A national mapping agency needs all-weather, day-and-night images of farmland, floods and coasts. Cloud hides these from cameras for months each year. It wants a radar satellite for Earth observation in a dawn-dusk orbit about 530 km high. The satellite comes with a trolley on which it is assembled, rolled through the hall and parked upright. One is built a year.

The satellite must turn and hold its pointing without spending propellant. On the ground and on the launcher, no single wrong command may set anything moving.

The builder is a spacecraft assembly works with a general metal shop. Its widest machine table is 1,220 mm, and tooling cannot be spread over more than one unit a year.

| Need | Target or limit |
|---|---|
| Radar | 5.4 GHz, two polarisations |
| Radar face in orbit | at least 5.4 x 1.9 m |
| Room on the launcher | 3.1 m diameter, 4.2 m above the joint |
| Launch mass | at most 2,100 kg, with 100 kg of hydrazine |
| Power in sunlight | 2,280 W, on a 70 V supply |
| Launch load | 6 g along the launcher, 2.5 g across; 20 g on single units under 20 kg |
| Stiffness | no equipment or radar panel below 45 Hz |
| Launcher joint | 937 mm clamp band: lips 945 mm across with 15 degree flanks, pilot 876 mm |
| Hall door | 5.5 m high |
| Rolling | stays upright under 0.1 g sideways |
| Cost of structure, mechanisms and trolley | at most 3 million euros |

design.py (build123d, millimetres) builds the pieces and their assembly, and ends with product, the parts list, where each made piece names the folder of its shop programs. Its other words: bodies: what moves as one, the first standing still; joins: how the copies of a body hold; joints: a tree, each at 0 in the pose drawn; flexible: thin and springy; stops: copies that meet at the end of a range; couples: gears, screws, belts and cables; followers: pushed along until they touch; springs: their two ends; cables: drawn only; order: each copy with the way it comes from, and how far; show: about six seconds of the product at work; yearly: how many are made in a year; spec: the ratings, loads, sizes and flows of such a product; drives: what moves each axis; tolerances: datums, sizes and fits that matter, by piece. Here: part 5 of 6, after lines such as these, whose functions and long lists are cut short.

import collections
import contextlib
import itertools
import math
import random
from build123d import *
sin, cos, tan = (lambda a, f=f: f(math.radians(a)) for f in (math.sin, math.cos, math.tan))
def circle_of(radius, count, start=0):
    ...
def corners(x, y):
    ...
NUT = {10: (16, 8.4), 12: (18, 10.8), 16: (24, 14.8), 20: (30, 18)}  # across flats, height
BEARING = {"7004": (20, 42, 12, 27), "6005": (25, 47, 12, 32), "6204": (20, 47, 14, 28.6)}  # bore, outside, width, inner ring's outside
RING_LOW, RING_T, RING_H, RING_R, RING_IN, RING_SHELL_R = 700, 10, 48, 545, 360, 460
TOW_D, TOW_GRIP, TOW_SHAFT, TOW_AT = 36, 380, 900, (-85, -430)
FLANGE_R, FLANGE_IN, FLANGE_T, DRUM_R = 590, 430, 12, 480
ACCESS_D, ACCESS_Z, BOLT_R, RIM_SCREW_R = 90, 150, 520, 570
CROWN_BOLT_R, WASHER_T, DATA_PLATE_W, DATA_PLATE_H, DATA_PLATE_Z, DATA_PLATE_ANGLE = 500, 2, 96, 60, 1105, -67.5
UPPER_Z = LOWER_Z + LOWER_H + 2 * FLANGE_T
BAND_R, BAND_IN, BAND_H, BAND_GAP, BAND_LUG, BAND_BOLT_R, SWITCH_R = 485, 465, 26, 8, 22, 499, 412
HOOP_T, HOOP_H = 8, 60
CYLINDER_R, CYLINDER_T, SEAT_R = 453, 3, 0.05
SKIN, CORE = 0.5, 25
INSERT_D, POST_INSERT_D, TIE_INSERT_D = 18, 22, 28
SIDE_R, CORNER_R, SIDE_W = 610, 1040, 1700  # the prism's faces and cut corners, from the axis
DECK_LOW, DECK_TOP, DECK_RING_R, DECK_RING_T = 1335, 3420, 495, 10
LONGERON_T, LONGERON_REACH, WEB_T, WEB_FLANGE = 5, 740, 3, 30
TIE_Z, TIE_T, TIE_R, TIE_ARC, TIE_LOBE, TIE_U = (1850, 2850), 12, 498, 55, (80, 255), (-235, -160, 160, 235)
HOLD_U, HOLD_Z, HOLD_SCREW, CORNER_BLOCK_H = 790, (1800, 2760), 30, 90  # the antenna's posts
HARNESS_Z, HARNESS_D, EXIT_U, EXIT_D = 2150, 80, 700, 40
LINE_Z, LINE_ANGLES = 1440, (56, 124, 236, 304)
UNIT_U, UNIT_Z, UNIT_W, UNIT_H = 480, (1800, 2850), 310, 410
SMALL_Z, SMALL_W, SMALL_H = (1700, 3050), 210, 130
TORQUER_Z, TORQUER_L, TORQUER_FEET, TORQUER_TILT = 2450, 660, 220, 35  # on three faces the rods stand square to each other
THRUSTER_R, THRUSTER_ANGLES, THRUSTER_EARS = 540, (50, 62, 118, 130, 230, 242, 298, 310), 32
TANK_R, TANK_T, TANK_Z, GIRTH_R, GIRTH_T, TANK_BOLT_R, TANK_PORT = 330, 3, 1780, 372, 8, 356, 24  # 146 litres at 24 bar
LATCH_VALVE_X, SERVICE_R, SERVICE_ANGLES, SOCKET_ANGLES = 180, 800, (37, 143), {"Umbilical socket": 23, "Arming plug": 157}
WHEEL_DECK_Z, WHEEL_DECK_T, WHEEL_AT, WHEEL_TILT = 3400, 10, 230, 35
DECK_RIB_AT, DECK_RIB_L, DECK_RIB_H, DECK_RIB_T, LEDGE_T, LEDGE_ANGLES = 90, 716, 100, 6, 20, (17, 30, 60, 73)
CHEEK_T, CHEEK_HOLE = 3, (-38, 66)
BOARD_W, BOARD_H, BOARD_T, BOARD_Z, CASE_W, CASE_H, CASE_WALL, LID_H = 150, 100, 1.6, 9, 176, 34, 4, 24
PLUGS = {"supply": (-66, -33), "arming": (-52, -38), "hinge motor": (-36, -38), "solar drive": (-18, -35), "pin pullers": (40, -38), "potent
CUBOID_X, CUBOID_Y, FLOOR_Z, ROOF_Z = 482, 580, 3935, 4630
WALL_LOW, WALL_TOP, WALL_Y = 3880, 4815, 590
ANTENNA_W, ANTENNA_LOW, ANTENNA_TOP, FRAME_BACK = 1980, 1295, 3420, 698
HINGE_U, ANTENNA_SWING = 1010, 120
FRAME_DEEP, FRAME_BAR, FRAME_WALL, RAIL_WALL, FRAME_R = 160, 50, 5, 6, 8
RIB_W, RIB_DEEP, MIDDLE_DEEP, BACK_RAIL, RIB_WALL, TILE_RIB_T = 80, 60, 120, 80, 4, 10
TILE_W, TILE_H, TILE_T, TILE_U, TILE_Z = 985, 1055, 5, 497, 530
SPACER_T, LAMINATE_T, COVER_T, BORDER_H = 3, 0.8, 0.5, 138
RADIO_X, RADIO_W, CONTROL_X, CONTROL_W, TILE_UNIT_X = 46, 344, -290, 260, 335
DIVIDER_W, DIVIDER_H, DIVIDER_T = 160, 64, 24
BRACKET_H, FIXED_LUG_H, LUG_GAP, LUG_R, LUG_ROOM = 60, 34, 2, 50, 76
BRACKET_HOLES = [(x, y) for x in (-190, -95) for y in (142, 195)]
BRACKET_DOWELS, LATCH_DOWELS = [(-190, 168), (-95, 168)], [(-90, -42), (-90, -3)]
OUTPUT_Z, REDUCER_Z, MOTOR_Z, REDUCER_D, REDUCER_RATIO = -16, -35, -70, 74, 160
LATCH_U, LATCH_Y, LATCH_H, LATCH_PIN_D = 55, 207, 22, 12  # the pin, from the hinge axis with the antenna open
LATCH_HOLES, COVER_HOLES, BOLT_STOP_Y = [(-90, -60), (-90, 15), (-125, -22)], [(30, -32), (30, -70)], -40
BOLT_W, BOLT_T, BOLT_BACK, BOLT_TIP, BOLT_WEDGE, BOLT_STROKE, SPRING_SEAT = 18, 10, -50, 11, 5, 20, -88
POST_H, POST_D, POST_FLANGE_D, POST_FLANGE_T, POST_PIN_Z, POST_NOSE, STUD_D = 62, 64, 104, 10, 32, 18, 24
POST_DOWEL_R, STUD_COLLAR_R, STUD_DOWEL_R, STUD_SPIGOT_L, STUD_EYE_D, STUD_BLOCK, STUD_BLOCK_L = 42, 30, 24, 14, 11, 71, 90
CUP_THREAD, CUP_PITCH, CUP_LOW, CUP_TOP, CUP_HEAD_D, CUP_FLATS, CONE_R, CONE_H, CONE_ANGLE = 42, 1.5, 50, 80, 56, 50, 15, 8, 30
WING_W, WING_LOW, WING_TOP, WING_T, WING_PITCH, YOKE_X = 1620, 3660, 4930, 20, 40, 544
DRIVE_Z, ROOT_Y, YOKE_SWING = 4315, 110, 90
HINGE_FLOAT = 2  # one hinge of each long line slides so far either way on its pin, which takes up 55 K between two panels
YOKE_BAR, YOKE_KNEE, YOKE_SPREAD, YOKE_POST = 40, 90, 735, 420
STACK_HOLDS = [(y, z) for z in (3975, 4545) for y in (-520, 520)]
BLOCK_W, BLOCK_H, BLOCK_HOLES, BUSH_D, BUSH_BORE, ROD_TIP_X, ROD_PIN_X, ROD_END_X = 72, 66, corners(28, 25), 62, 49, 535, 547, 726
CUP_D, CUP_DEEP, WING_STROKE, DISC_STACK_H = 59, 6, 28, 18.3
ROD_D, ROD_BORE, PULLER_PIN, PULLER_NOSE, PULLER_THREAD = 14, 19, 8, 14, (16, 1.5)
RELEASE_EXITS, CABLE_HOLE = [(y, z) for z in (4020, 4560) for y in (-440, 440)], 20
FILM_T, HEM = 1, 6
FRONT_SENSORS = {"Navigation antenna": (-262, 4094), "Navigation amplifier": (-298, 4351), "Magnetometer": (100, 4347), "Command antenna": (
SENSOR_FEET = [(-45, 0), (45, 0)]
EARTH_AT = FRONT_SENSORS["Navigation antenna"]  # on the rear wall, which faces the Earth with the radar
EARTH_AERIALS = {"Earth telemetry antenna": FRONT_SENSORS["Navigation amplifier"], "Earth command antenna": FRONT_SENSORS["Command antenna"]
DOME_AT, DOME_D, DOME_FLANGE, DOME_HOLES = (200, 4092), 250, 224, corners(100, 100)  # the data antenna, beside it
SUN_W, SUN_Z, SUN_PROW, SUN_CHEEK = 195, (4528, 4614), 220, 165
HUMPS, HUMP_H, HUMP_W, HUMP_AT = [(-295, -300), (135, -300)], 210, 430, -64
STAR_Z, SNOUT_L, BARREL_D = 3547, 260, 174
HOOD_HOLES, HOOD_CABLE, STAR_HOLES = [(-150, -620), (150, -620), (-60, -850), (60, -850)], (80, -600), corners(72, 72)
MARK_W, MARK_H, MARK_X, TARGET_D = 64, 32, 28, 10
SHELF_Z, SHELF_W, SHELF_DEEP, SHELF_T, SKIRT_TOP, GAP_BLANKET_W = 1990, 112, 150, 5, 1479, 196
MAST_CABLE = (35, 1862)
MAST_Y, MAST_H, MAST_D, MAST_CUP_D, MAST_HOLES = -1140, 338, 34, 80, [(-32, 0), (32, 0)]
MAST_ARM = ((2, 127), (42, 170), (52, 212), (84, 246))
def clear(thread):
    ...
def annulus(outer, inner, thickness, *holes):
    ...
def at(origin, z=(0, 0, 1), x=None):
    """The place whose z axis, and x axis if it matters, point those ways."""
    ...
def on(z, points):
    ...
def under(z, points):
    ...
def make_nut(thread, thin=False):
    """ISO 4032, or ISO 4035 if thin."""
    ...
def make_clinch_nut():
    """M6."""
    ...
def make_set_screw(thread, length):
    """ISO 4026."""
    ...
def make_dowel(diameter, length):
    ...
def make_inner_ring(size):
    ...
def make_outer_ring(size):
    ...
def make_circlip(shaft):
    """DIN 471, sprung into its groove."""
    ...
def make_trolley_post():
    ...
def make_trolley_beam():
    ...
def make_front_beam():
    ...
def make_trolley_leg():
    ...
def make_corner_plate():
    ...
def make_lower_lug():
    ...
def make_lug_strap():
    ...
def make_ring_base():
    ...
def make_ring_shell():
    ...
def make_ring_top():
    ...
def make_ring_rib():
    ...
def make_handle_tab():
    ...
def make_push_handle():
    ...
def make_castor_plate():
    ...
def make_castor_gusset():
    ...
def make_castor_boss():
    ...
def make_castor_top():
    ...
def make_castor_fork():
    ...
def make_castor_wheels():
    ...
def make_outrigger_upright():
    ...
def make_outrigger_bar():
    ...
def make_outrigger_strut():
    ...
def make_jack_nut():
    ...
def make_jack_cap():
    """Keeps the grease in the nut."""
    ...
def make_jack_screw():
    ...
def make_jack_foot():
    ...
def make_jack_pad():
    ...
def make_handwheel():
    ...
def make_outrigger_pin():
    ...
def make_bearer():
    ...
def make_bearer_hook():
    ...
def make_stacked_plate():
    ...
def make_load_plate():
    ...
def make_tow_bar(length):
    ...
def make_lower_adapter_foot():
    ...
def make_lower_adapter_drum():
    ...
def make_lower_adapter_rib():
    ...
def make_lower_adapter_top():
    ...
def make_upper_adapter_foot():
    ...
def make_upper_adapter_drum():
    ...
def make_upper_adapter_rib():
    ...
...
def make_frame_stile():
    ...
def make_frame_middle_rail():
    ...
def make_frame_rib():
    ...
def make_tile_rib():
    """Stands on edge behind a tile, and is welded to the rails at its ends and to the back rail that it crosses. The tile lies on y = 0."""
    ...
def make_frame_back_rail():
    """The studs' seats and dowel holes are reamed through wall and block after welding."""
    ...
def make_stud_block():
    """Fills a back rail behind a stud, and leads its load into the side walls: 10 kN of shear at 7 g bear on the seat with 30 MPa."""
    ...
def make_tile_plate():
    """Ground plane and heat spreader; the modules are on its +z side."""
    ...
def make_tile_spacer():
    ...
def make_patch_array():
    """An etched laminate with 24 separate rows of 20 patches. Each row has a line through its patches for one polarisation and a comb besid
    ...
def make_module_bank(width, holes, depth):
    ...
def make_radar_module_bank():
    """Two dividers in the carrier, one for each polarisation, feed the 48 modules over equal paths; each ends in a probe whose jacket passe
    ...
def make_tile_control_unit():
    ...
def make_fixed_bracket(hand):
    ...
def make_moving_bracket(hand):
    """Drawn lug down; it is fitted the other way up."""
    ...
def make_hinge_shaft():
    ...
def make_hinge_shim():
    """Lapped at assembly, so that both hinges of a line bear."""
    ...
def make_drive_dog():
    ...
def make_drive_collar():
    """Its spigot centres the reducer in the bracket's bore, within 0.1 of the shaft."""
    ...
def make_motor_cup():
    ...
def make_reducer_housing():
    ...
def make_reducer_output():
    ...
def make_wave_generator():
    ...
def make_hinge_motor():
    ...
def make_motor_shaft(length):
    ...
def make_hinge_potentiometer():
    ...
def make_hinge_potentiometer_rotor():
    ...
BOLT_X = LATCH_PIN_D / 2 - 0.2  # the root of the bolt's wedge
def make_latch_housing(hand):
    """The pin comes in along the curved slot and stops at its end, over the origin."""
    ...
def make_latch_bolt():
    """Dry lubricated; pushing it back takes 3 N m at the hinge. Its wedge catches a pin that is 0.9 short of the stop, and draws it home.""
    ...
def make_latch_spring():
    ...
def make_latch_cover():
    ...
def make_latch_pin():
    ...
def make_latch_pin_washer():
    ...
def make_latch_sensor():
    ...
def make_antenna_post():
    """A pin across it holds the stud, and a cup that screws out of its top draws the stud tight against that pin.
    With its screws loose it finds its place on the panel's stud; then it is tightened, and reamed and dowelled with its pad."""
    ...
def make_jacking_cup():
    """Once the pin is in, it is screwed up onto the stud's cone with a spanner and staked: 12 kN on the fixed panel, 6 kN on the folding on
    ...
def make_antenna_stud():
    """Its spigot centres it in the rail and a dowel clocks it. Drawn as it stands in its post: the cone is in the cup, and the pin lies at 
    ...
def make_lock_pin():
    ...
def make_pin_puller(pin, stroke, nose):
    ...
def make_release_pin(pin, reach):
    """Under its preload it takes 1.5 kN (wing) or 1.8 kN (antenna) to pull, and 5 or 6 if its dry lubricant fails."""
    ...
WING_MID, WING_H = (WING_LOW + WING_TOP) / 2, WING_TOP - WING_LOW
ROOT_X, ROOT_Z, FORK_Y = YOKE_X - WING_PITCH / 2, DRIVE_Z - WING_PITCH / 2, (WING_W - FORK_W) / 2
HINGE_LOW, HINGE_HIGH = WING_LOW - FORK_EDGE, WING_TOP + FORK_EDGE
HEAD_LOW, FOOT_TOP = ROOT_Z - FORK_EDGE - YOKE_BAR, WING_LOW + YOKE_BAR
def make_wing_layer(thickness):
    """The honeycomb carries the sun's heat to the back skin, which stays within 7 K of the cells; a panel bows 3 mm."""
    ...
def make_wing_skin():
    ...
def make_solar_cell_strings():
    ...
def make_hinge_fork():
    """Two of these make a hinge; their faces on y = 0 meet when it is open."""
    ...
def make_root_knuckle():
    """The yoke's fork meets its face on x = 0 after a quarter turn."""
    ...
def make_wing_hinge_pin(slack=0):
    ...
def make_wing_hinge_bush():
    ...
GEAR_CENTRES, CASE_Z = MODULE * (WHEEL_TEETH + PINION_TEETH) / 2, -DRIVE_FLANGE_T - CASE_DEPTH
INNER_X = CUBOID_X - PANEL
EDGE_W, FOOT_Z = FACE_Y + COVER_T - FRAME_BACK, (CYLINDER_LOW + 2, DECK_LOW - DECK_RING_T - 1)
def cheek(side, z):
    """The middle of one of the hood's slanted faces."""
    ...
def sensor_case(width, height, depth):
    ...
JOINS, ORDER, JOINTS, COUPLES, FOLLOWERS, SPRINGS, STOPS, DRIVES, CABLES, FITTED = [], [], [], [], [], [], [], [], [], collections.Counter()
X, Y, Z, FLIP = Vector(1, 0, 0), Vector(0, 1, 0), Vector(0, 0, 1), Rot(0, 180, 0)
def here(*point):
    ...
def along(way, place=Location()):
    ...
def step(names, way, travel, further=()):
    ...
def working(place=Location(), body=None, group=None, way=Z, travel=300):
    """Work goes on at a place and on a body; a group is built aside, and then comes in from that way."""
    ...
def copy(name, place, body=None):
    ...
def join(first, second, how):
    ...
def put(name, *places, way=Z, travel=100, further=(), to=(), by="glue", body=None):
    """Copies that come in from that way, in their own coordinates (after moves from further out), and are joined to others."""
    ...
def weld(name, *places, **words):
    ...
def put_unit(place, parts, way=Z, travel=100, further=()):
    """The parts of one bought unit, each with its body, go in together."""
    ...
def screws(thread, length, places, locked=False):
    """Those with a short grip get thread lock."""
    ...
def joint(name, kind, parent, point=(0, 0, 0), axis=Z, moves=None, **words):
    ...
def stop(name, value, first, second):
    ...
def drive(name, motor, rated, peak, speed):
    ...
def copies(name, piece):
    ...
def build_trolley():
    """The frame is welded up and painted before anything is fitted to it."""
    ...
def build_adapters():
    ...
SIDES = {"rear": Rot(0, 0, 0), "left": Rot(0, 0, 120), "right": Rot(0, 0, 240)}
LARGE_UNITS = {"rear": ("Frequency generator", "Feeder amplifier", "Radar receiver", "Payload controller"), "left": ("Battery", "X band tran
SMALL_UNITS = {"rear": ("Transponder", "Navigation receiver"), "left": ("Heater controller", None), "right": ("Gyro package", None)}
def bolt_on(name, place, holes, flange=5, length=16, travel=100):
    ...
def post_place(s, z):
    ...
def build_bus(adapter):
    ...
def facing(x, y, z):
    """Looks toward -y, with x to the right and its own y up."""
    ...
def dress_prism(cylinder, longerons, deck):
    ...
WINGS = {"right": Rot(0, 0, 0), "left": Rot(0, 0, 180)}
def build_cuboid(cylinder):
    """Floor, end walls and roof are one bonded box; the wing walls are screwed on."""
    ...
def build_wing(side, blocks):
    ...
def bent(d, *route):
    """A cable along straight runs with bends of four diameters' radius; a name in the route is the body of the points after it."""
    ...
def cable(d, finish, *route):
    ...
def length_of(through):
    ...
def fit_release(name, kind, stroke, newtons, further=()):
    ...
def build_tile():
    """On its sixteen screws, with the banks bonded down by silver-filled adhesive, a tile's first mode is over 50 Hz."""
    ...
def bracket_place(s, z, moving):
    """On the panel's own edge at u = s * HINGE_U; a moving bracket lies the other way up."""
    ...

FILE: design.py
HAND = {1: "right", -1: "left"}


def build_antenna_panel(hinged, free, moving):
    """hinged and free: the signs of u at the edges with brackets and with studs."""
    mid, front, side = FRAME_BACK + FRAME_DEEP / 2, FRAME_FRONT - RIB_DEEP / 2, (ANTENNA_W - FRAME_BAR) / 2
    brackets = {}
    rails = put("Frame end rail", at((-ANTENNA_W / 2, mid, ANTENNA_LOW + FRAME_BAR / 2), X, -Z))
    stiles = weld("Frame stile", *[at((s * side, mid, ANTENNA_MID - s * STILE_L / 2), Z * s, X * s) for s in (-1, 1)], way=Y, travel=200, to=rails)
    middle = weld("Frame middle rail", at((-RAIL_L / 2, FRAME_FRONT - MIDDLE_DEEP / 2, ANTENNA_MID), X, -Z), way=Y, travel=200, to=stiles)
    backs, blocks = [], {}
    for z in HOLD_Z:
        with working(group="back rail", way=-Y, travel=100):
            backs += weld("Frame back rail", at((-RAIL_L / 2, FRAME_BACK + BACK_RAIL / 2, z), X, -Z), to=stiles)
            for s in free:
                blocks[s, z] = weld("Stud block", at((s * (HOLD_U - STUD_BLOCK_L / 2), FRAME_BACK + RIB_WALL + STUD_BLOCK / 2, z), X * s, Z * -s), travel=220, to=backs[-1:])
    rails += weld("Frame end rail", at((ANTENNA_W / 2, mid, ANTENNA_TOP - FRAME_BAR / 2), -X, Z), way=X, to=stiles)
    for s, rail, back in zip((-1, 1), rails, backs):
        foot = ANTENNA_MID + s * RIB_W / 2
        weld("Frame rib", at((0, front, foot), Z * s, X * s), way=Y, to=middle + [rail])
        weld("Tile rib", *[at((t * (TILE_U + x) + s * TILE_RIB_T / 2, FRAME_FRONT, foot), X * -s, Z * s) for t in (-1, 1) for x in TILE_RIB_X], way=Y, to=middle + [rail, back])
    for s in hinged:
        for t, z in zip((-1, 1), HINGE_Z):
            name = f"Moving bracket {HAND[-s]}" if moving else f"Fixed bracket {HAND[s]}"
            brackets[s, t] = put(name, bracket_place(s, z, moving), way=-Y, travel=150)[0]
            face = ANTENNA_MID + t * (ANTENNA_H / 2 - FRAME_BAR + RAIL_WALL)
            put("Screw M8x20, thread lock", *[at((s * (HINGE_U + x), HINGE_Y + y, face), Z * t) for x, y in BRACKET_HOLES], travel=80)
            put("Bracket dowel", *[at((s * (HINGE_U + x), HINGE_Y + y, face), Z * -t) for x, y in BRACKET_DOWELS], way=-Z, travel=80, to=[brackets[s, t]], by="press")
    for s in free:
        for z in HOLD_Z:
            put("Stud dowel", post_place(s, z) * Pos(STUD_DOWEL_R, 0, CUP_TOP + 2.5), way=-Z, travel=30, to=blocks[s, z], by="press")
            put("Antenna stud", post_place(s, z), way=-Z)
            put("Screw M12x80", at((s * HOLD_U, FRAME_BACK + RIB_WALL + STUD_BLOCK, z), Y), travel=170)
    bolt_on("Panel divider", facing(0, FRAME_FRONT - MIDDLE_DEEP, ANTENNA_MID), SENSOR_FEET, 5, 10)
    arrays = []
    for u, z in corners(TILE_U, TILE_Z):
        with working(facing(u, FRAME_FRONT + TILE_T, ANTENNA_MID + z) * Rot(0, 0, 180 * (u < 0))):
            arrays.append(build_tile())
    pins = {}
    if moving:
        for t in (-1, 1):
            with working(at((hinged[0] * (HINGE_U - LATCH_U), HINGE_Y + LATCH_Y, ANTENNA_MID + t * ANTENNA_H / 2), Z * t, X * hinged[0])):
                put("Nut M10", Pos(0, 0, -RAIL_WALL - NUT[10][1]), way=X, travel=60)
                put("Latch pin washer", travel=10)
                pins[t] = put("Latch pin", Pos(0, 0, 1), travel=30)[0]
    for (s, t), array in zip(corners(1, 1), arrays):
        cover = put("Antenna cover", at((s * ANTENNA_W / 4, FACE_Y, ANTENNA_MID + t * ANTENNA_H / 4), Y, -X), to=[array])
        border = put("Antenna border", at((s * ANTENNA_W / 4, FACE_Y + COVER_T, ANTENNA_MID + t * (ANTENNA_H - BORDER_H) / 2), Y, X * -s), to=cover)
        put("Alignment target", *[at((s * u, FACE_Y + COVER_T + FILM_T, ANTENNA_MID + t * (ANTENNA_H - TARGET_D) / 2), Y) for u in ((ANTENNA_W - TARGET_D) / 2, TARGET_D / 2)[: 1 + (s > 0)]], travel=20, to=border)
    for s, stile, rail in zip((-1, 1), stiles, rails):
        put("Antenna edge blanket", at((s * ANTENNA_W / 2, FRAME_BACK + EDGE_W / 2, ANTENNA_MID), X * s, Y * s), to=[stile])
        put("Antenna end blanket", at((0, FRAME_BACK + EDGE_W / 2, ANTENNA_MID + s * ANTENNA_H / 2), Z * s, X), to=[rail])
    put("Antenna back blanket", facing(0, FRAME_BACK, ANTENNA_MID), to=stiles + backs)
    return brackets, pins


def fit_latch(name, hand, pin):
    """The origin is the pin's place when the antenna is open; z points away from the rail."""
    flat = lambda z, thickness: Pos(0, 0, z) if hand > 0 else Pos(0, 0, z + thickness) * FLIP
    handed = lambda points: [(hand * x, y) for x, y in points]
    x, z = hand * (BOLT_X + BOLT_W / 2), LATCH_H - BOLT_T - 0.15
    with working(group="latch"):
        housing = put(f"Latch housing {HAND[hand]}")
        dowel = put("Latch dowel", Pos(x, BOLT_STOP_Y, 2), to=housing, by="press")
        bolt = put("Latch bolt", flat(z, BOLT_T), way=Z * hand, travel=20, body=name)
        spring = put("Latch spring", at((x, SPRING_SEAT, z + BOLT_T / 2), Y, Z), way=X, travel=20)
        put("Latch cover", flat(LATCH_H, 3), way=Z * hand)
        screws(4, 20, on(LATCH_H + 3, handed(COVER_HOLES)))
        put("Latch sensor", at((0, 26, 7), Y), travel=30)
    put("Housing dowel", *on(-RAIL_WALL, handed(LATCH_DOWELS)), travel=40, to=housing, by="press")
    screws(6, 30, on(LATCH_H, handed(LATCH_HOLES)))
    joint(name, "slide", "frame", (x, BOLT_BACK, z), -Y, range=[0, BOLT_STROKE])
    for value in (0, BOLT_STROKE):
        stop(name, value, bolt[0], dowel[0])
    FOLLOWERS.append({"joint": name, "between": [bolt[0], pin], "toward": -1})
    SPRINGS.append({"copy": spring[0], "from": ["frame", here(x, SPRING_SEAT, z + BOLT_T / 2)], "to": [name, here(x, BOLT_BACK, z + BOLT_T / 2)]})
    return housing[0]


def fit_hinge_drive(name, fold):
    rotor = f"{name} motor"
    with working(group="hinge drive", way=-Z, travel=60):
        gears = [copy(part, turn * Pos(0, 0, REDUCER_Z), body) for part, turn, body in (("Reducer housing", Location(), None), ("Reducer output", fold, name), ("Wave generator", Location(), rotor))]
        step(gears, along(Z), 0)
        with working(fold * Pos(0, 0, OUTPUT_Z), body=name):
            put("Drive dog")
            screws(5, 12, on(6, OUTPUT_BOLTS))
        put("Drive collar", Pos(0, 0, REDUCER_Z + 8))
        with working(Pos(0, 0, MOTOR_Z), group="hinge motor", way=-Z, travel=60):
            put("Motor cup")
            motor = put_unit(Location(), {"Hinge motor": None, "Hinge motor shaft": rotor}, way=-Z)
            screws(3, 10, on(5, MOTOR_BOLTS))
    screws(5, 80, under(MOTOR_Z, DRIVE_BOLTS))
    join(gears[2:], motor[1:], "glue")
    COUPLES.append({"follows": rotor, "drive": name, "ratio": -REDUCER_RATIO, "between": [gears[2], gears[1]], "unit": True})
    drive(name, motor, 40, 56, 1.1)


def build_antenna():
    with working(group="antenna panel", way=Y):
        fixed, _ = build_antenna_panel((-1, 1), (-1, 1), False)
    put("Lock pin", *[post_place(s, z) * at((POST_D / 2, 0, POST_PIN_Z), X) for s in (-1, 1) for z in HOLD_Z], travel=70)
    width = BEARING["6204"][2]
    for s, side in HAND.items():
        name, rings, fold = f"{side} antenna", {}, Rot(0, 0, -s * ANTENNA_SWING)
        for t, z in zip((-1, 1), HINGE_Z):
            with working(Pos(s * HINGE_U, HINGE_Y, z)):
                pairs = [put_unit(Pos(0, 0, FIXED_LUG_H - k * width), {"Hinge bearing inner ring": name, "Hinge bearing outer ring": None}) for k in (2, 1)]
                join([outer for _, outer in pairs], [fixed[s, t]], "press")
                put("Hinge shim", Pos(0, 0, FIXED_LUG_H), body=name)
                rings[t] = [inner for inner, _ in pairs]
        with working(SIDES[side], body=name, group="antenna panel", way=Y):
            _, pins = build_antenna_panel((-s,), (s,), True)
        for t, z in zip((-1, 1), HINGE_Z):
            with working(Pos(s * HINGE_U, HINGE_Y, z)):
                with working(fold, body=name):
                    put("Hinge shaft", to=rings[t], by="press")
                    screws(5, 16, on(BRACKET_H + 6, SHAFT_BOLTS))
                    put("Circlip 20", Pos(0, 0, FIXED_LUG_H - 2 * width - 1.25), way=-Z, travel=30)
                if t > 0:
                    fit_hinge_drive(name, fold)
                else:
                    step([copy("Hinge potentiometer", Location()), copy("Hinge potentiometer rotor", fold, name)], along(-Z), 30)
                    screws(5, 10, under(-3, DRIVE_BOLTS[::2]))
            with working(at((s * (HINGE_U + LATCH_U), HINGE_Y + LATCH_Y, ANTENNA_MID + t * ANTENNA_H / 2), Z * t, X * t)):
                stop(name, ANTENNA_SWING, fit_latch(f"{side} {'upper' if t > 0 else 'lower'} latch", s * t, pins[t]), pins[t])
        releases = {}
        for k, z in enumerate(HOLD_Z):
            with working(SIDES[side] * post_place(s, z) * at((POST_D / 2, 0, POST_PIN_Z), X, Z)):
                releases |= fit_release(f"{side} antenna release {k + 1}", "Antenna", 47, 8000)
                if (s, k) == (1, 1):
                    put("Release blanket", Pos(0, 0, 52), to=["Antenna pin puller-2"])
        joint(name, "hinge", "frame", (s * HINGE_U, HINGE_Y, ANTENNA_MID), Z * s, range=[0, ANTENNA_SWING], after=releases)
        joint(f"{name} motor", "hinge", "frame", (s * HINGE_U, HINGE_Y, HINGE_Z[1] + REDUCER_Z), Z * s)


build_trolley()
BUS = build_bus(build_adapters())
dress_prism(*BUS)
for wing, wing_blocks in build_cuboid(BUS[0]).items():
    with working(WINGS[wing]):
        build_wing(wing, wing_blocks)
build_antenna()


# ---------------------------------------------------------------- harness and pipes
# Rails
#   75 V, 2 x 15 A: the cell strings, along each wing, through its spindle and slip ring, to the power control unit.
#   70 V, 70 A: two batteries on the power control unit; fused lines to the twelve tiles (5 A each), the radar units, the X-band
#     transmitter, the heater controller and the wheel drive unit.
#     The batteries' relays close only with the arming plug in; the umbilical socket charges them on the ground.
#   Supply relays in the power control unit, one for the wheel drive unit and one for the two mechanism boards: each closes only on a command
#     of its own and with both separation switches released. For tests, a bridging plug in the arming plug's socket stands in for the switches;
#     it closes the batteries' relays too, and leaves the pullers' relay open.
#   28 V, 10 A: the power control unit's first converter; to the computer, recorder, radios, gyros, sensors and data antenna (7 A in all).
#   28 V, 15 A: its second converter; to the two mechanism boards alone, each behind a 5 A fuse (1 A, and 4.5 A while a puller fires).
#   5 V, 0.5 A: the regulator of each mechanism board, for its controller, potentiometers and latch switches.
# Loads
#   Hinge motor, 0.8 A: bridge U3 of its side's mechanism board, and U4 for the spare winding, plug J3; its potentiometer and two latch switches: plugs J6 and J7.
#   Solar drive stepper, 2 x 0.1 A (5.6 W): bridges U5 and U6, plug J4; the slip ring's potentiometer: plug J6.
#   Pin pullers, 3.5 A for 20 ms, fired one at a time: switches Q2 to Q7, plug J5. Their rail has a relay of its own on plug J2, which needs the arming
#     plug and both separation switches, and is open again before a motor runs.
#   Heaters, 70 V: the heater controller. The batteries; and, to keep the hydrazine above 8 C, the tank (20 W), nine thruster valves and the latch valve (3 W each),
#     two service valves (2 W each) and three tapes along the lines (6 W each): 72 W, where blankets, nozzles and launcher ring lose 50 W at most.
#   Wheel motors (2.5 A at full torque and speed), torquers and valves: the wheel drive unit. Attitude sensors: the computer. Aerials: their radios;
#     the transponder has a command and a telemetry aerial toward the Earth, and another pair for when the satellite tumbles.
#   Tiles: beam commands from the payload controller. Pulses and echoes pass two trees of coaxial lines, one for H and one for V: from the feeder amplifier's
#     three-way dividers over six lines of one length to the panels' four-way dividers, and over 24 of one length to the tiles. Its circulators feed the receiver's two channels.
#   One cable is drawn for each bundle of wires

POWER, SIGNAL, COAX, PIPE, TAPE = "white plastic", "#c9a24a plastic", "#b87333 plastic", "titanium", "#c98a2e plastic"
SLOTS = {}
for _side in SIDES:
    SLOTS |= {(name, _side): (u, z + UNIT_H / 2 - 15) for name, (u, z) in zip(LARGE_UNITS[_side], UNIT_PLACES)}
    SLOTS |= {(name or "Mechanism board", _side): (0, z + SMALL_H / 2) for name, z in zip(SMALL_UNITS[_side], SMALL_Z)}
LANES = collections.Counter()


def on_side(side, *points):
    return [tuple((SIDES[side] * Pos(*point)).position) for point in points]


def lane():
    """The next free track of the bundle that runs round the prism: (y, z)."""
    LANES["ring"] += 1
    return INSIDE_R - 12 - 9 * (LANES["ring"] // 12), HARNESS_Z - 50 + 9 * (LANES["ring"] % 12)

def from_unit(name, side, y, z):
    """From a unit's socket, or a plug of the side's mechanism board, to the bundle."""
    u, top = SLOTS["Mechanism board" if name in PLUGS else name, side]
    LANES[name, side] += 1
    shift, deep = 6 * (LANES[name, side] % 8) - 21, INSIDE_R - 28
    if name in PLUGS:
        x, height = PLUGS[name][0] + 2 * LANES[name, side], top - SMALL_H / 2 + PLUGS[name][1]
        shift = min(max(x / 2.6, -25), 25)
        deep = INSIDE_R - CASE_H - 10
        inside = [(x, INSIDE_R - BOARD_Z - 8, height), (x, deep, height), (shift, deep, top - SMALL_H + 12)]
        return on_side(side, *inside, (shift, deep, top - SMALL_H - 50), (shift, INSIDE_R - 75, TORQUER_Z + 200), (shift, INSIDE_R - 75, HARNESS_Z + 130), (shift + 60, y, z))
    socket = u + shift + (42 if not u else -math.copysign(67, u))
    if top < HARNESS_Z:
        return on_side(side, (socket, deep, top), (socket, deep, top + 50), (socket, y, z))
    aside = math.copysign(300, u or 1) + shift
    return on_side(side, (socket, deep, top), (socket, deep, top + 50), (aside, INSIDE_R - 70, top + 50), (aside, INSIDE_R - 70, HARNESS_Z + 130), (aside, y, z))


def round_prism(start, end, y, z):
    """Through the shear web between two sides."""
    if start == end:
        return []
    s = 1 if (list(SIDES).index(start) - list(SIDES).index(end)) % 3 == 1 else -1
    return on_side(start, (s * 600, y, z), (s * (y + 230) * cos(30), (y + 230) * sin(30), z)) + on_side(end, (-s * 600, y, z))


def lead(*words, d=5, finish=SIGNAL, through=None):
    cable(d, finish, *way_of(*words, through=through))


def way_of(source, side, *onward, through=None):
    """From a unit (name, side) to a side's bundle, and on to a unit there, out through the panel at u = through * EXIT_U, or into the cylinder."""
    y, z = lane()
    route = from_unit(*source, y, z) + round_prism(source[1], side, y, z)
    LANES[side, through] += 1
    du, dz = circle_of(11 if through else 28, 11, 0)[LANES[side, through] % 11]
    if through:
        route += on_side(side, (through * EXIT_U + du, INSIDE_R - 30, HARNESS_Z + dz), (through * EXIT_U + du, SIDE_R + 35, HARNESS_Z + dz))
    elif through == 0:
        route += on_side(side, (du, CYLINDER_R + 45, HARNESS_Z + dz), (du, CYLINDER_R - 60, HARNESS_Z + dz), (2 * du, 150, HARNESS_Z + 200))
    elif onward[0] in PLUGS or (onward[0], side) in SLOTS:
        route, onward = route + from_unit(onward[0], side, y, z)[::-1], ()
    return [*route, *onward]


def to_cuboid(source, *onward, **words):
    """Up the middle of the cylinder and through the cuboid's floor."""
    LANES["riser"] += 1
    x, y = circle_of(25 + 20 * (LANES["riser"] % 2), 23)[LANES["riser"] % 23]
    lead(source, source[1], (x, y, WHEEL_DECK_Z - 100), (x, y, FLOOR_Z + 120), *onward, through=0, **words)


def run_harness():
    supply, computer, wheels = (("Power control unit", "right"), ("Bus computer", "right"), ("Wheel drive unit", "right"))
    for name, side in SLOTS:
        for socket in ("supply", "arming") if name == "Mechanism board" else (name,) * ((name, side) != supply):
            lead(supply, side, socket, d=8 if name == "Battery" else 5, finish=POWER)
    for name, side in (("data bus", "left"), ("data bus", "right"), ("Payload controller", "rear"), ("Transponder", "rear"), ("Gyro package", "right"), wheels, supply, ("Recorder", "left"), ("X band transmitter", "left"), ("Heater controller", "left"), ("Navigation receiver", "rear")):
        lead(computer, side, name, d=4)
    for name, side in (("Chirp generator", "left"), ("Radar receiver", "rear")):
        lead(("Payload controller", "rear"), side, name, d=4)
    for first, second in ((("Frequency generator", "rear"), ("Chirp generator", "left")), (("Chirp generator", "left"), ("Feeder amplifier", "rear")), *[(("Feeder amplifier", "rear"), ("Radar receiver", "rear"))] * 2, (("Frequency generator", "rear"), ("Radar receiver", "rear")), (("Radar receiver", "rear"), ("Recorder", "left")), (("Recorder", "left"), ("X band transmitter", "left"))):
        lead(first, second[1], second[0], d=4, finish=COAX)
    for side in SIDES:
        end = [(-r * cos(TORQUER_TILT), INSIDE_R - 26, TORQUER_Z - r * sin(TORQUER_TILT)) for r in (TORQUER_L / 2 + 40, TORQUER_L / 2)]
        lead(wheels, side, *on_side(side, *end), d=4)
    for k in range(4):
        stand = Rot(0, 0, 90 * k) * Pos(WHEEL_AT, 0, WHEEL_DECK_Z + WHEEL_DECK_T)
        x, z = CHEEK_HOLE
        points = [stand * Pos(x, 212, -DECK_RIB_H - 60), stand * Pos(x, 212, z), stand * Pos(x, 45, z), *[stand * stand_face() * Pos(WHEEL_LEAD_R, 0, up) for up in (-50, STATOR_Z - 5.5)]]
        lead(wheels, "right", *[tuple(p.position) for p in points], d=4, finish=POWER, through=0)
    heaters = ("Heater controller", "left")
    run_propellant(wheels, heaters)
    for side in ("left", "right"):
        lead(heaters, side, "Battery", d=3, finish=POWER)
    lead(heaters, "left", *[(*circle_of(r, 1, 225)[0], z) for r, z in ((410, TANK_Z + 250), (410, TANK_Z - 200), (200, TANK_Z - 330), (TANK_R * sin(28), TANK_Z - GIRTH_T / 2 - TANK_R * cos(28)))], d=3, finish=POWER, through=0)
    for name, a in SOCKET_ANGLES.items():
        side, s = ("right", -1) if a < 90 else ("left", 1)
        lead(supply, side, *on_side(side, (s * 680, INSIDE_R - 70, HARNESS_Z - 130)), *[(*circle_of(SERVICE_R, 1, a)[0], z) for z in (UNIT_Z[0] - UNIT_H, DECK_LOW + 24)], d=7, finish=POWER)
    for s, side in HAND.items():
        lead(supply, "right", *[(*circle_of(410, 1, 105 - 90 * s)[0], z) for z in (TANK_Z + 250, LINE_Z)], *[(s * SWITCH_R, 0, CYLINDER_LOW + HOOP_H + z) for z in (50, 0)], d=3, through=0)
    for name, (x, z) in FRONT_SENSORS.items():
        source = {"Navigation amplifier": ("Navigation receiver", "rear"), "Command antenna": ("Transponder", "rear")}.get(name, computer)
        route = (x, 110 - CUBOID_Y, z), (x, -CUBOID_Y - 130 * ("Sun" in name), z), *[(x, -CUBOID_Y - 130, SUN_Z[1])] * ("Sun" in name)
        if name == "Navigation antenna":
            x, z = FRONT_SENSORS["Navigation amplifier"]
            cable(4, COAX, (x, -CUBOID_Y, z - 5), (x, 110 - CUBOID_Y, z - 5), *route)
        else:
            to_cuboid(source, *route, d=4, finish=SIGNAL if source == computer else COAX)
    for source, (x, z), finish in ((computer, EARTH_AT, SIGNAL), (("X band transmitter", "left"), (DOME_AT[0] - 4, DOME_AT[1]), COAX), (computer, (DOME_AT[0] + 4, DOME_AT[1]), SIGNAL)):
        to_cuboid(source, (-x, CUBOID_Y - 110, z), (-x, CUBOID_Y, z), d=4, finish=finish)
    for x, z in EARTH_AERIALS.values():
        to_cuboid(("Transponder", "rear"), (-x, CUBOID_Y - 110, z), (-x, CUBOID_Y, z), d=4, finish=COAX)
    for x, y in HUMPS:
        to_cuboid(computer, (x, y, ROOF_Z - 130), (x, y, ROOF_Z), d=4)
    (y, z), horn = RELEASE_EXITS[2], WALL_TOP + 49
    to_cuboid(("Transponder", "rear"), (70 - INNER_X, y - 5, z + 4), (-CUBOID_X - 14, y - 5, z + 4), (-CUBOID_X - 8, 60 - WALL_Y, z + 160), (-CUBOID_X - 8, 60 - WALL_Y, horn), (62 - CUBOID_X, 60 - WALL_Y, horn), (62 - CUBOID_X, 30 - WALL_Y, horn), d=3, finish=COAX)
    for s in (-1, 1):
        x, y = HOOD_CABLE
        lead(computer, "right", *on_side("right", (280, INSIDE_R - 90, HARNESS_Z + 140), (280, INSIDE_R - 90, DECK_TOP - 200)), (x + 8 * s, y, DECK_TOP - 100), (x + 8 * s, y, STAR_Z), *[tuple((cheek(s, STAR_Z) * Pos(0, 0, z)).position) for z in (-70, 0)], d=4)
    x, z = MAST_CABLE
    to_mast = lambda s: [*on_side("right", (660, INSIDE_R - 50, HARNESS_Z - 100)), (x + 4 * s, 80 - CORNER_R, z), (x + 4 * s, -CORNER_R - 50, z), (4 * s, MAST_Y, z + 60)]
    lead(("Transponder", "rear"), "right", *to_mast(0), (0, MAST_Y, SHELF_Z + MAST_H), d=4, finish=COAX)
    for s in (-1, 1):
        lead(computer, "right", *to_mast(s), *[(s * max(out, 4), MAST_Y, SHELF_Z + up) for out, up in MAST_ARM], d=2)
    for s, side in HAND.items():
        run_wing_harness(side, supply)
        run_antenna_harness(s, side, supply)
    for source, finish, s in ((supply, POWER, 1), (("Payload controller", "rear"), SIGNAL, -1)):
        lead(source, "rear", *to_tiles("rear", s, finish), d=6, finish=finish, through=s)
    run_radar_feed()
    cable(4, "yellow plastic", (-50, -CORNER_R + 10, DECK_LOW), (-50, -CORNER_R + 10, DECK_LOW - 40), (10, -700, UPPER_Z + 70), (0, -RIM_SCREW_R, UPPER_Z + FLANGE_T + 10))  # earth strap
    cable(7, "grey plastic", (0, -RING_R, RING_LOW + 5), (0, -RING_R - 90, RING_LOW + 5), (-150, -930, 380), (-60, -990, 4), (-210, -1190, 4), (-440, -1240, 4), (-660, -1200, 4))  # to the hall's earth


def run_propellant(driver, heaters):
    valve, low = CYLINDER_LOW + HOOP_H + 32, TANK_Z - GIRTH_T / 2 - TANK_R - 22
    cable(6, PIPE, (0, 0, low), (0, 0, low - 25), (90, 0, valve), (LATCH_VALVE_X - 45, 0, valve))
    polar, top = lambda r, turn, z: (*circle_of(r, 1, turn)[0], z), 2 * TANK_Z - low
    starts = [(0, 0, low), (0, 0, low - 25), polar(200, LINE_ANGLES[0], low - 25)], [(0, 0, top), (0, 0, top + 35), polar(410, 135, top + 35), polar(410, 135, LINE_Z + 160), polar(330, 130, LINE_Z + 60)]
    for start, hole, a in zip(starts, LINE_ANGLES, SERVICE_ANGLES):
        cable(6, PIPE, *start, *[polar(r, hole + math.degrees(5 / r), LINE_Z) for r in (350, 500)], polar(560, hole + (a - hole) / 8, LINE_Z + 60), polar(SERVICE_R, a, LINE_Z + 60), polar(SERVICE_R, a, DECK_LOW + 16))
    cable(6, PIPE, (225, 0, valve), (265, 0, valve), (265, 70, valve + 55), (30, 30, valve + 62), (0, 0, valve + 40))
    for a in THRUSTER_ANGLES:
        hole = min(LINE_ANGLES, key=lambda h: abs(h - a))
        side = min(SIDES, key=lambda s: abs(a - {"rear": 90, "left": 210, "right": 330}[s]))
        inside = [polar(330, turn, valve + 30) for turn in (range(0, hole, 30) if hole < 180 else range(360, hole, -30))]
        cable(6, PIPE, (225, 0, valve), *inside, polar(380, hole, LINE_Z + (a - hole) / 2), polar(500, hole, LINE_Z + (a - hole) / 2), polar(THRUSTER_R, a, LINE_Z + 10), polar(THRUSTER_R, a, DECK_LOW + 72))
        u = math.copysign(300, sin({"rear": 90, "left": 210, "right": 330}[side] - a))
        for source, r, finish in ((driver, THRUSTER_R - 12, SIGNAL), (heaters, THRUSTER_R + 12, POWER)):
            lead(source, side, *on_side(side, *[(u, r - 4, z) for z in (HARNESS_Z - 120, TIE_Z[0] - 60)]), polar(r, a, LINE_Z + 90), polar(r, a, DECK_LOW + 60), d=3, finish=finish)
    for a in SERVICE_ANGLES:
        lead(heaters, "rear", (math.copysign(680, cos(a)), INSIDE_R - 70, HARNESS_Z - 130), *[polar(SERVICE_R + 6, a, z) for z in (UNIT_Z[0] - UNIT_H + 100, DECK_LOW)], d=3, finish=POWER)
    down = lambda turn: [polar(410, turn, z) for z in (TANK_Z + 250, valve + 150)]
    for turn, arc in ((15, range(0, LINE_ANGLES[1], 30)), (285, range(360, LINE_ANGLES[2], -30))):  # the tapes are wound round the lines, and drawn beside them
        lead(heaters, "right", *down(turn), (225, 0, valve + 12), *[polar(330, a, valve + 34) for a in arc], d=2, finish=TAPE, through=0)
    lead(heaters, "rear", *down(45), polar(200, LINE_ANGLES[0], low - 21), (4, 4, low - 25), (90, 4, valve), (LATCH_VALVE_X - 45, 4, valve), d=2, finish=TAPE, through=0)
    for turn, (x, y, z) in ((75, (LATCH_VALVE_X, 10, valve + 48)), (105, (-9, 9, valve + 28))):
        lead(heaters, "rear", *down(turn), (x, y + 90, valve + 70), (x, y, z + 30), (x, y, z), d=3, finish=POWER, through=0)
    for turn, end in ((345, [(LATCH_VALVE_X, 0, valve + 90), (LATCH_VALVE_X, 0, valve + 48)]), (315, [(120, -90, valve + 60), (9, -9, valve + 55), (9, -9, valve + 28)])):
        lead(driver, "right", *[(*circle_of(410, 1, turn)[0], z) for z in (TANK_Z + 250, valve + 150)], *end, d=3, through=0)


def run_wing_harness(side, supply):
    place = WINGS[side]
    world = lambda *points: [tuple((place * Pos(*point)).position) for point in points]
    case = INNER_X + CASE_Z
    to_cuboid(supply, *world((case - 160, 0, DRIVE_Z), (case - 78, 0, DRIVE_Z)), d=8, finish=POWER)
    to_cuboid(("potentiometers", side), *world((case - 140, -16, DRIVE_Z), (case - 78, -16, DRIVE_Z)), d=4)
    to_cuboid(("solar drive", side), *world((case - 160, GEAR_CENTRES, DRIVE_Z), (case - 94, GEAR_CENTRES, DRIVE_Z)), d=4, finish=POWER)
    for (y, z), (hole_y, hole_z) in zip(STACK_HOLDS, RELEASE_EXITS):
        top = z + BLOCK_H / 2 + WING_STROKE + 22
        to_cuboid(("pin pullers", side), *world((INNER_X - 70, hole_y, hole_z), (CUBOID_X + 25, hole_y, hole_z), (ROD_PIN_X, y, top + 35), (ROD_PIN_X, y, top)), d=3)
    yoke, back = f"{side} yoke", WING_T / 2 + 4
    arm = lambda x: [(x, YOKE_KNEE - 35, HEAD_LOW - 30), (x, YOKE_KNEE + 55, HEAD_LOW - 45), (x, YOKE_SPREAD - 60, FOOT_TOP + 48)]
    route = [f"{side} solar drive", (case - 10, 0, DRIVE_Z), (ROOT_X - 6, 0, DRIVE_Z), (ROOT_X, 12, ROOT_Z), yoke, (ROOT_X + 4, 35, ROOT_Z - 12), (YOKE_X + back, 45, ROOT_Z - 22), *arm(YOKE_X + back), (YOKE_X + back, 660, WING_LOW - 10)]
    for k, (z, edge) in enumerate(((HINGE_LOW, WING_LOW - 14), (HINGE_HIGH, WING_TOP + 14), (HINGE_LOW, WING_LOW - 14))):
        hinge, face, y = YOKE_X + (k + 0.5) * WING_PITCH, YOKE_X + (k + 1) * WING_PITCH + (back if k == 1 else -back), 640 - 160 * k
        far = (face, y - 140, (WING_TOP + 14, WING_LOW - 14, WING_MID)[k])
        route += [(hinge, y, z), f"{side} panel {k + 1}", (hinge, y - 110, z), (face, y - 140 - 70 * (k == 0), edge), (face, far[1] - 70 * (k == 0), far[2])]
        if k == 0:
            route.append((face, y - 150, WING_TOP + 22))
    with working(place):
        cable(5, "#c98a2e plastic", *route)


def panel_body(side):
    return "frame" if side == "rear" else f"{side} antenna"


def on_tile(side, u, z, *points):
    """Each point lies toward the stile from the tile's middle, behind it, and toward the middle rail."""
    return on_side(side, *[(u + math.copysign(1, u) * x, FRAME_FRONT - depth, ANTENNA_MID + z - math.copysign(inward, z)) for x, depth, inward in points])


def into_tile(side, u, z, x, depth):
    return on_tile(side, u, z, (x, FRAME_DEEP - 20, 300), (x, 60, 215), (x, 60, 135), (x, depth, 100))


def to_tiles(side, s, finish):
    """Power or commands: in through the back blanket, and from tile to tile behind the ribs."""
    places, body = sorted(corners(TILE_U, TILE_Z), key=lambda p: (p[1], -s * p[0] * -math.copysign(1, p[1]))), panel_body(side)
    ends = [into_tile(side, u, z, TILE_UNIT_X + 40 * (finish == SIGNAL), 42) for u, z in places]
    for first, second in zip(ends, ends[1:]):
        cable(5, finish, body, *first[::-1], *second)
    for u, z in places if finish == POWER else ():  # through the ribs' holes
        cable(4, SIGNAL, body, *on_tile(side, u, z, *[(x, depth, 115) for x, depth in ((TILE_UNIT_X - 40, 42), (TILE_UNIT_X - 65, 56), (CONTROL_X + 90, 56), (CONTROL_X + 60, 37))]))
        cable(4, POWER, body, *on_tile(side, u, z, *[(x, depth, 180) for x, depth in ((CONTROL_X + 50, 37), (CONTROL_X + 80, 56), (RADIO_X - 130, 56), (RADIO_X - 100, 41))]))
    return [body] + on_side(side, (s * EXIT_U, FRAME_BACK + 20, HARNESS_Z)) + ends[0]


def over_hinge(s, k):
    """The k-th cable twists along the hinge's axis."""
    side, gap, z, x = HAND[s], (SIDE_R + FRAME_BACK) / 2, HARNESS_Z + 8 * k - 4, s * (HINGE_U + 8 * k - 4)
    return [(s * 880, gap, z), (x, HINGE_Y, z + 60), (x, HINGE_Y, z + 180), panel_body(side), (x, HINGE_Y, z + 300), *on_side(side, (-s * 880, gap + 15, z + 330), (-s * EXIT_U, gap + 15, z + 100), (-s * EXIT_U, gap + 15, z))]


def run_radar_feed():
    """All twelve tiles are equally far from the feeder amplifier: the shorter lines take up their spare length in a hairpin behind the panel, and all are trimmed to one phase."""
    port_y, flat_y, trunks = FRAME_FRONT - MIDDLE_DEEP - DIVIDER_T / 2, FRAME_BACK + 8, []
    for side, s, out in (("rear", -1, -1), ("left", 1, -1), ("right", -1, 1)):
        for k, t in ((1, -1), (2, 1)):  # H and V
            for u, z in corners(TILE_U, TILE_Z):
                port = [(math.copysign(64 + 8 * t, u), port_y, ANTENNA_MID + math.copysign(DIVIDER_H / 2 + rise, z)) for rise in (0, 60 + 8 * t)]
                cable(5, COAX, panel_body(side), *on_side(side, *port), *into_tile(side, u, z, RADIO_X + 90 + 8 * t, 41))
            start = way_of(("Feeder amplifier", "rear"), "rear", *(() if side == "rear" else over_hinge(out, k)), through=out)
            x, entry, low, high, port_z = s * (EXIT_U + 6 * t), HARNESS_Z + 8 * k - 4, HARNESS_Z + 55 - 6 * t, HARNESS_Z + 125 + 6 * t, ANTENNA_MID + 12 * t

            def trunk(spare, side=side, s=s, start=start, x=x, heights=(entry, low, high, port_z)):
                tip, (entry, low, high, port_z) = x - s * (70 + spare / 2), heights
                return start + on_side(side, (x, flat_y, entry), (x, flat_y, low), (tip, flat_y, low), (tip, flat_y, high), (x, flat_y, high), (x, port_y, port_z), (s * DIVIDER_W / 2, port_y, port_z))

            trunks.append((length_of(bent(6, *trunk(0))), trunk))
    for length, trunk in trunks:
        cable(6, COAX, *trunk(max(length for length, _ in trunks) - length))


def run_antenna_harness(s, side, supply):
    axis, gap = (s * HINGE_U, HINGE_Y), (SIDE_R + FRAME_BACK) / 2
    for k, (source, finish) in enumerate(((("Payload controller", "rear"), SIGNAL), (supply, POWER)), -1):
        lead(source, "rear", *over_hinge(s, k), *to_tiles(side, -s, finish), d=6, finish=finish, through=s)
    motor, dial = HINGE_Z[1] + MOTOR_Z - 118, HINGE_Z[0] - 19
    lead(("hinge motor", side), "rear", (s * 870, gap - 20, HARNESS_Z + 120), (s * 870, gap - 20, motor - 160), (*axis, motor - 70), (*axis, motor), d=4, finish=POWER, through=s)
    lead(("potentiometers", side), "rear", (s * 870, gap - 20, HARNESS_Z - 120), (s * 870, gap - 20, dial + 150), (s * 900, HINGE_Y - 5, dial + 100), (s * 930, HINGE_Y - 5, dial + 8), (s * (HINGE_U - 28), HINGE_Y, dial + 8), d=3, through=s)
    for t in (-1, 1):
        z, x, y = ANTENNA_MID + t * (ANTENNA_H / 2 + 7), s * (HINGE_U + LATCH_U), HINGE_Y + LATCH_Y + 36
        lead(("latch switches", side), "rear", (s * EXIT_U, gap, HARNESS_Z + t * 80), (s * EXIT_U, gap, z + t * 15), (s * 880, y + 25, z + t * 15), (x, y + 25, z), (x, y, z), d=3, through=s)
    for z in HOLD_Z:
        t, u = math.copysign(1, HARNESS_Z - z), s * (HOLD_U + POST_D / 2 + 20)
        lead(("pin pullers", side), side, *on_side(side, (s * EXIT_U, gap, HARNESS_Z - t * 60), (u, gap, z + t * 130), (u, SIDE_R + POST_PIN_Z, z + t * 21)), d=3, through=s)


run_harness()

if __name__ == "__main__":
    assembly = Compound(children=[
        *copies("Nut M10", make_nut(10)),  # Nut M10
        *copies("Nut M12", make_nut(12)),  # Nut M12
        *copies("Nut M16", make_nut(16)),  # Nut M16
        *copies("Nut M20", make_nut(20)),  # Nut M20
        *copies("Clinch nut M6", make_clinch_nut()),  # Clinch nut M6
        *copies("Washer M10", annulus(10, 5.25, WASHER_T)),  # Washer M10
        *copies("Circlip 20", make_circlip(20)),  # Circlip 20
        *copies("Circlip 25", make_circlip(25)),  # Circlip 25
        *copies("Trolley post", make_trolley_post()),  # Trolley post
        *copies("Trolley beam", make_trolley_beam()),  # Trolley beam
        *copies("Front beam", make_front_beam()),  # Front beam
        *copies("Trolley leg", make_trolley_leg()),  # Trolley leg
        *copies("Corner plate", make_corner_plate()),  # Corner plate
        *copies("Lower lug", make_lower_lug()),  # Lower lug
        *copies("Lug strap", make_lug_strap()),  # Lug strap
        *copies("Ring base", make_ring_base()),  # Ring base
        *copies("Ring shell", make_ring_shell()),  # Ring shell
        *copies("Ring top", make_ring_top()),  # Ring top
        *copies("Ring rib", make_ring_rib()),  # Ring rib
        *copies("Handle tab", make_handle_tab()),  # Handle tab
        *copies("Push handle", make_push_handle()),  # Push handle
        *copies("Castor plate", make_castor_plate()),  # Castor plate
        *copies("Castor gusset", make_castor_gusset()),  # Castor gusset
        *copies("Castor boss", make_castor_boss()),  # Castor boss
        *copies("Castor top", make_castor_top()),  # Castor top
        *copies("Castor fork", make_castor_fork()),  # Castor fork
        *copies("Castor wheels", make_castor_wheels()),  # Castor wheels
        *copies("Outrigger upright", make_outrigger_upright()),  # Outrigger upright
        *copies("Outrigger bar", make_outrigger_bar()),  # Outrigger bar
        *copies("Outrigger strut", make_outrigger_strut()),  # Outrigger strut
        *copies("Jack nut", make_jack_nut()),  # Jack nut
        *copies("Jack cap", make_jack_cap()),  # Jack cap
        *copies("Jack screw", make_jack_screw()),  # Jack screw
        *copies("Jack foot", make_jack_foot()),  # Jack foot
        *copies("Jack pad", make_jack_pad()),  # Jack pad
        *copies("Handwheel", make_handwheel()),  # Handwheel
        *copies("Handwheel pin", make_dowel(5, 40)),  # Handwheel pin
        *copies("Outrigger pin", make_outrigger_pin()),  # Outrigger pin
        *copies("Bearer", make_bearer()),  # Bearer
        *copies("Bearer hook", make_bearer_hook()),  # Bearer hook
        *copies("Stacked plate", make_stacked_plate()),  # Stacked plate
        *copies("Load plate", make_load_plate()),  # Load plate
        *copies("Tow bar grip", make_tow_bar(TOW_GRIP)),  # Tow bar grip
        *copies("Tow bar shaft", make_tow_bar(TOW_SHAFT)),  # Tow bar shaft
        *copies("Lower adapter foot", make_lower_adapter_foot()),  # Lower adapter foot
        *copies("Lower adapter drum", make_lower_adapter_drum()),  # Lower adapter drum
        *copies("Lower adapter rib", make_lower_adapter_rib()),  # Lower adapter rib
        *copies("Lower adapter top", make_lower_adapter_top()),  # Lower adapter top
        *copies("Upper adapter foot", make_upper_adapter_foot()),  # Upper adapter foot
        *copies("Upper adapter drum", make_upper_adapter_drum()),  # Upper adapter drum
        *copies("Upper adapter rib", make_upper_adapter_rib()),  # Upper adapter rib
        *copies("Upper adapter top", make_upper_adapter_top()),  # Upper adapter top
        *copies("Data plate", make_data_plate()),  # Data plate
        *copies("Adapter plate", make_adapter_plate()),  # Adapter plate
        *copies("Adapter ring", make_adapter_ring()),  # Adapter ring
        *copies("Clamp band", make_clamp_band()),  # Clamp band
        *copies("Side skin", make_skin("Side")),  # Side skin
        *copies("Side core", make_core("Side")),  # Side core
        *copies("Bottom deck skin", make_bottom_deck_skin()),  # Bottom deck skin
        *copies("Bottom deck core", make_core("Bottom deck")),  # Bottom deck core
        *copies("Top deck skin", make_skin("Top deck")),  # Top deck skin
        *copies("Top deck core", make_core("Top deck")),  # Top deck core
        *copies("Floor skin", make_skin("Floor")),  # Floor skin
        *copies("Floor core", make_core("Floor")),  # Floor core
        *copies("Roof skin", make_skin("Roof")),  # Roof skin
        *copies("Roof core", make_core("Roof")),  # Roof core
        *copies("End wall skin", make_skin("End wall")),  # End wall skin
        *copies("End wall core", make_core("End wall")),  # End wall core
        *copies("Wing wall skin", make_wing_wall_skin()),  # Wing wall skin
        *copies("Wing wall core", make_core("Wing wall")),  # Wing wall core
        *copies("Potted insert M5", make_insert(INSERT_D, 5)),  # Potted insert M5
        *copies("Potted bush", make_insert(POST_INSERT_D, clear(8))),  # Potted bush
        *copies("Potted bush M6", make_insert(TIE_INSERT_D, clear(6))),  # Potted bush M6
        *copies("Post pad", make_post_pad()),  # Post pad
        *copies("Unit rail", make_unit_rail()),  # Unit rail
        *copies("Heat pipe", make_heat_pipe()),  # Heat pipe
        *copies("Launcher ring", make_launcher_ring()),  # Launcher ring
        *copies("Launcher hoop", make_launcher_hoop()),  # Launcher hoop
        *copies("Separation switch", make_separation_switch()),  # Separation switch
        *copies("Central cylinder", make_central_cylinder()),  # Central cylinder
        *copies("Deck ring", make_deck_ring()),  # Deck ring
        *copies("Top ring", make_top_ring()),  # Top ring
        *copies("Longeron", make_longeron()),  # Longeron
        *copies("Corner block", make_corner_block()),  # Corner block
        *copies("Shear web", make_shear_web()),  # Shear web
        *copies("Panel tie", make_panel_tie()),  # Panel tie
        *copies("Deck cleat", make_deck_cleat()),  # Deck cleat
        *copies("Cuboid post", make_cuboid_post()),  # Cuboid post
        *copies("Cuboid cleat", make_cuboid_cleat()),  # Cuboid cleat
        *copies("Grommet", make_grommet(CYLINDER_T)),  # Grommet
        *copies("Thick grommet", make_grommet(LONGERON_T)),  # Thick grommet
        *copies("Tank dome", make_tank_dome()),  # Tank dome
        *copies("Tank girth ring", make_tank_girth_ring()),  # Tank girth ring
        *copies("Tank vane", make_tank_vane()),  # Tank vane
        *copies("Propellant trap", make_propellant_trap()),  # Propellant trap
        *copies("Tank heater", make_tank_heater()),  # Tank heater
        *copies("Tank port", make_tank_port()),  # Tank port
        *copies("Tank mount", make_tank_mount()),  # Tank mount
        *copies("Thruster beam", make_thruster_beam()),  # Thruster beam
        *copies("Thruster", make_thruster()),  # Thruster
        *copies("Latch valve", make_latch_valve()),  # Latch valve
        *copies("Service valve", make_service_valve()),  # Service valve
        *copies("Umbilical socket", make_deck_socket(22)),  # Umbilical socket
        *copies("Arming plug", make_deck_socket(40)),  # Arming plug
        *copies("Wheel deck", make_wheel_deck()),  # Wheel deck
        *copies("Wheel deck rib", make_wheel_deck_rib()),  # Wheel deck rib
        *copies("Wheel ledge", make_wheel_ledge()),  # Wheel ledge
        *copies("Wheel stand", make_wheel_stand()),  # Wheel stand
        *copies("Stand cheek", make_stand_cheek()),  # Stand cheek
        *copies("Wheel base", make_wheel_base()),  # Wheel base
        *copies("Wheel spindle", make_wheel_spindle()),  # Wheel spindle
        *copies("Wheel spacer", make_wheel_spacer()),  # Wheel spacer
        *copies("Wheel nut", make_nut(16, thin=True)),  # Wheel nut
        *copies("Wheel sleeve", make_wheel_sleeve()),  # Wheel sleeve
        *copies("Wheel hub", make_wheel_hub()),  # Wheel hub
        *copies("Flywheel", make_flywheel()),  # Flywheel
        *copies("Trim screw, thread lock", make_set_screw(6, 8)),  # Trim screw, thread lock
        *copies("Wheel cover", make_wheel_cover()),  # Wheel cover
        *copies("Wheel motor stator", make_wheel_motor_stator()),  # Wheel motor stator
        *copies("Wheel motor rotor", make_wheel_motor_rotor()),  # Wheel motor rotor
        *copies("Wheel bearing inner ring", make_inner_ring("7004")),  # Wheel bearing inner ring
        *copies("Wheel bearing outer ring", make_outer_ring("7004")),  # Wheel bearing outer ring
        *copies("Battery", make_unit(190, 3)),  # Battery
        *copies("Power control unit", make_unit(180, 6)),  # Power control unit
        *copies("Bus computer", make_unit(150, 5)),  # Bus computer
        *copies("Wheel drive unit", make_unit(100, 4)),  # Wheel drive unit
        *copies("Recorder", make_unit(160, 5)),  # Recorder
        *copies("X band transmitter", make_unit(110, 2)),  # X band transmitter
        *copies("Chirp generator", make_unit(120, 3)),  # Chirp generator
        *copies("Frequency generator", make_unit(110, 3)),  # Frequency generator
        *copies("Feeder amplifier", make_unit(130, 2)),  # Feeder amplifier
        *copies("Radar receiver", make_unit(170, 5)),  # Radar receiver
        *copies("Payload controller", make_unit(130, 4)),  # Payload controller
        *copies("Transponder", make_unit(90, 2, True)),  # Transponder
        *copies("Navigation receiver", make_unit(60, 1, True)),  # Navigation receiver
        *copies("Gyro package", make_unit(110, 1, True)),  # Gyro package
        *copies("Heater controller", make_unit(80, 2, True)),  # Heater controller
        *copies("Magnetic torquer", make_magnetic_torquer()),  # Magnetic torquer
        *copies("Mechanism case", make_mechanism_case()),  # Mechanism case

        *copies("Mechanism lid", make_mechanism_lid()),  # Mechanism lid
        *copies("Mechanism board", make_mechanism_board()),  # Mechanism board
        *copies("Frame end rail", make_frame_end_rail()),  # Frame end rail
        *copies("Frame stile", make_frame_stile()),  # Frame stile
        *copies("Frame middle rail", make_frame_middle_rail()),  # Frame middle rail
        *copies("Frame rib", make_frame_rib()),  # Frame rib
        *copies("Tile rib", make_tile_rib()),  # Tile rib
        *copies("Frame back rail", make_frame_back_rail()),  # Frame back rail
        *copies("Stud block", make_stud_block()),  # Stud block
        *copies("Tile plate", make_tile_plate()),  # Tile plate
        *copies("Tile spacer", make_tile_spacer()),  # Tile spacer
        *copies("Patch array", make_patch_array()),  # Patch array
        *copies("Radar module bank", make_radar_module_bank()),  # Radar module bank
        *copies("Row controller bank", make_module_bank(CONTROL_W, CONTROL_HOLES, 34)),  # Row controller bank
        *copies("Tile control unit", make_tile_control_unit()),  # Tile control unit
        *copies("Panel divider", sensor_case(DIVIDER_W, DIVIDER_H, DIVIDER_T)),  # Panel divider
        *copies("Fixed bracket right", make_fixed_bracket(1)),  # Fixed bracket right
        *copies("Fixed bracket left", make_fixed_bracket(-1)),  # Fixed bracket left
        *copies("Moving bracket right", make_moving_bracket(1)),  # Moving bracket right
        *copies("Moving bracket left", make_moving_bracket(-1)),  # Moving bracket left
        *copies("Bracket dowel", make_dowel(10, 24)),  # Bracket dowel
        *copies("Hinge shaft", make_hinge_shaft()),  # Hinge shaft
        *copies("Hinge shim", make_hinge_shim()),  # Hinge shim
        *copies("Hinge bearing inner ring", make_inner_ring("6204")),  # Hinge bearing inner ring
        *copies("Hinge bearing outer ring", make_outer_ring("6204")),  # Hinge bearing outer ring
        *copies("Drive dog", make_drive_dog()),  # Drive dog
        *copies("Drive collar", make_drive_collar()),  # Drive collar
        *copies("Motor cup", make_motor_cup()),  # Motor cup
        *copies("Reducer housing", make_reducer_housing()),  # Reducer housing
        *copies("Reducer output", make_reducer_output()),  # Reducer output
        *copies("Wave generator", make_wave_generator()),  # Wave generator
        *copies("Hinge motor", make_hinge_motor()),  # Hinge motor
        *copies("Hinge motor shaft", make_motor_shaft(24)),  # Hinge motor shaft
        *copies("Hinge potentiometer", make_hinge_potentiometer()),  # Hinge potentiometer
        *copies("Hinge potentiometer rotor", make_hinge_potentiometer_rotor()),  # Hinge potentiometer rotor
        *copies("Latch housing right", make_latch_housing(1)),  # Latch housing right
        *copies("Latch housing left", make_latch_housing(-1)),  # Latch housing left
        *copies("Latch bolt", make_latch_bolt()),  # Latch bolt
        *copies("Latch dowel", make_dowel(5, 20)),  # Latch dowel
        *copies("Housing dowel", make_dowel(8, 28)),  # Housing dowel
        *copies("Latch spring", make_latch_spring()),  # Latch spring
        *copies("Latch cover", make_latch_cover()),  # Latch cover
        *copies("Latch pin", make_latch_pin()),  # Latch pin
        *copies("Latch pin washer", make_latch_pin_washer()),  # Latch pin washer
        *copies("Latch sensor", make_latch_sensor()),  # Latch sensor
        *copies("Antenna post", make_antenna_post()),  # Antenna post
        *copies("Post dowel", make_dowel(8, 28)),  # Post dowel
        *copies("Jacking cup", make_jacking_cup()),  # Jacking cup
        *copies("Antenna stud", make_antenna_stud()),  # Antenna stud
        *copies("Stud dowel", make_dowel(5, 20)),  # Stud dowel
        *copies("Lock pin", make_lock_pin()),  # Lock pin
        *copies("Antenna pin puller", make_pin_puller(10, 47, POST_NOSE)),  # Antenna pin puller
        *copies("Wing pin puller", make_pin_puller(PULLER_PIN, WING_STROKE, PULLER_NOSE)),  # Wing pin puller
        *copies("Antenna release pin", make_release_pin(10, 60)),  # Antenna release pin
        *copies("Wing release pin", make_release_pin(PULLER_PIN, BLOCK_H / 2 + 18)),  # Wing release pin
        *copies("Wing skin", make_wing_skin()),  # Wing skin
        *copies("Wing core", make_wing_layer(WING_T - 2 * SKIN)),  # Wing core
        *copies("Solar cell strings", make_solar_cell_strings()),  # Solar cell strings
        *copies("Hinge fork", make_hinge_fork()),  # Hinge fork
        *copies("Root knuckle", make_root_knuckle()),  # Root knuckle
        *copies("Wing hinge pin", make_wing_hinge_pin()),  # Wing hinge pin
        *copies("Floating hinge pin", make_wing_hinge_pin(HINGE_FLOAT)),  # Floating hinge pin
        *copies("Wing hinge bush", make_wing_hinge_bush()),  # Wing hinge bush
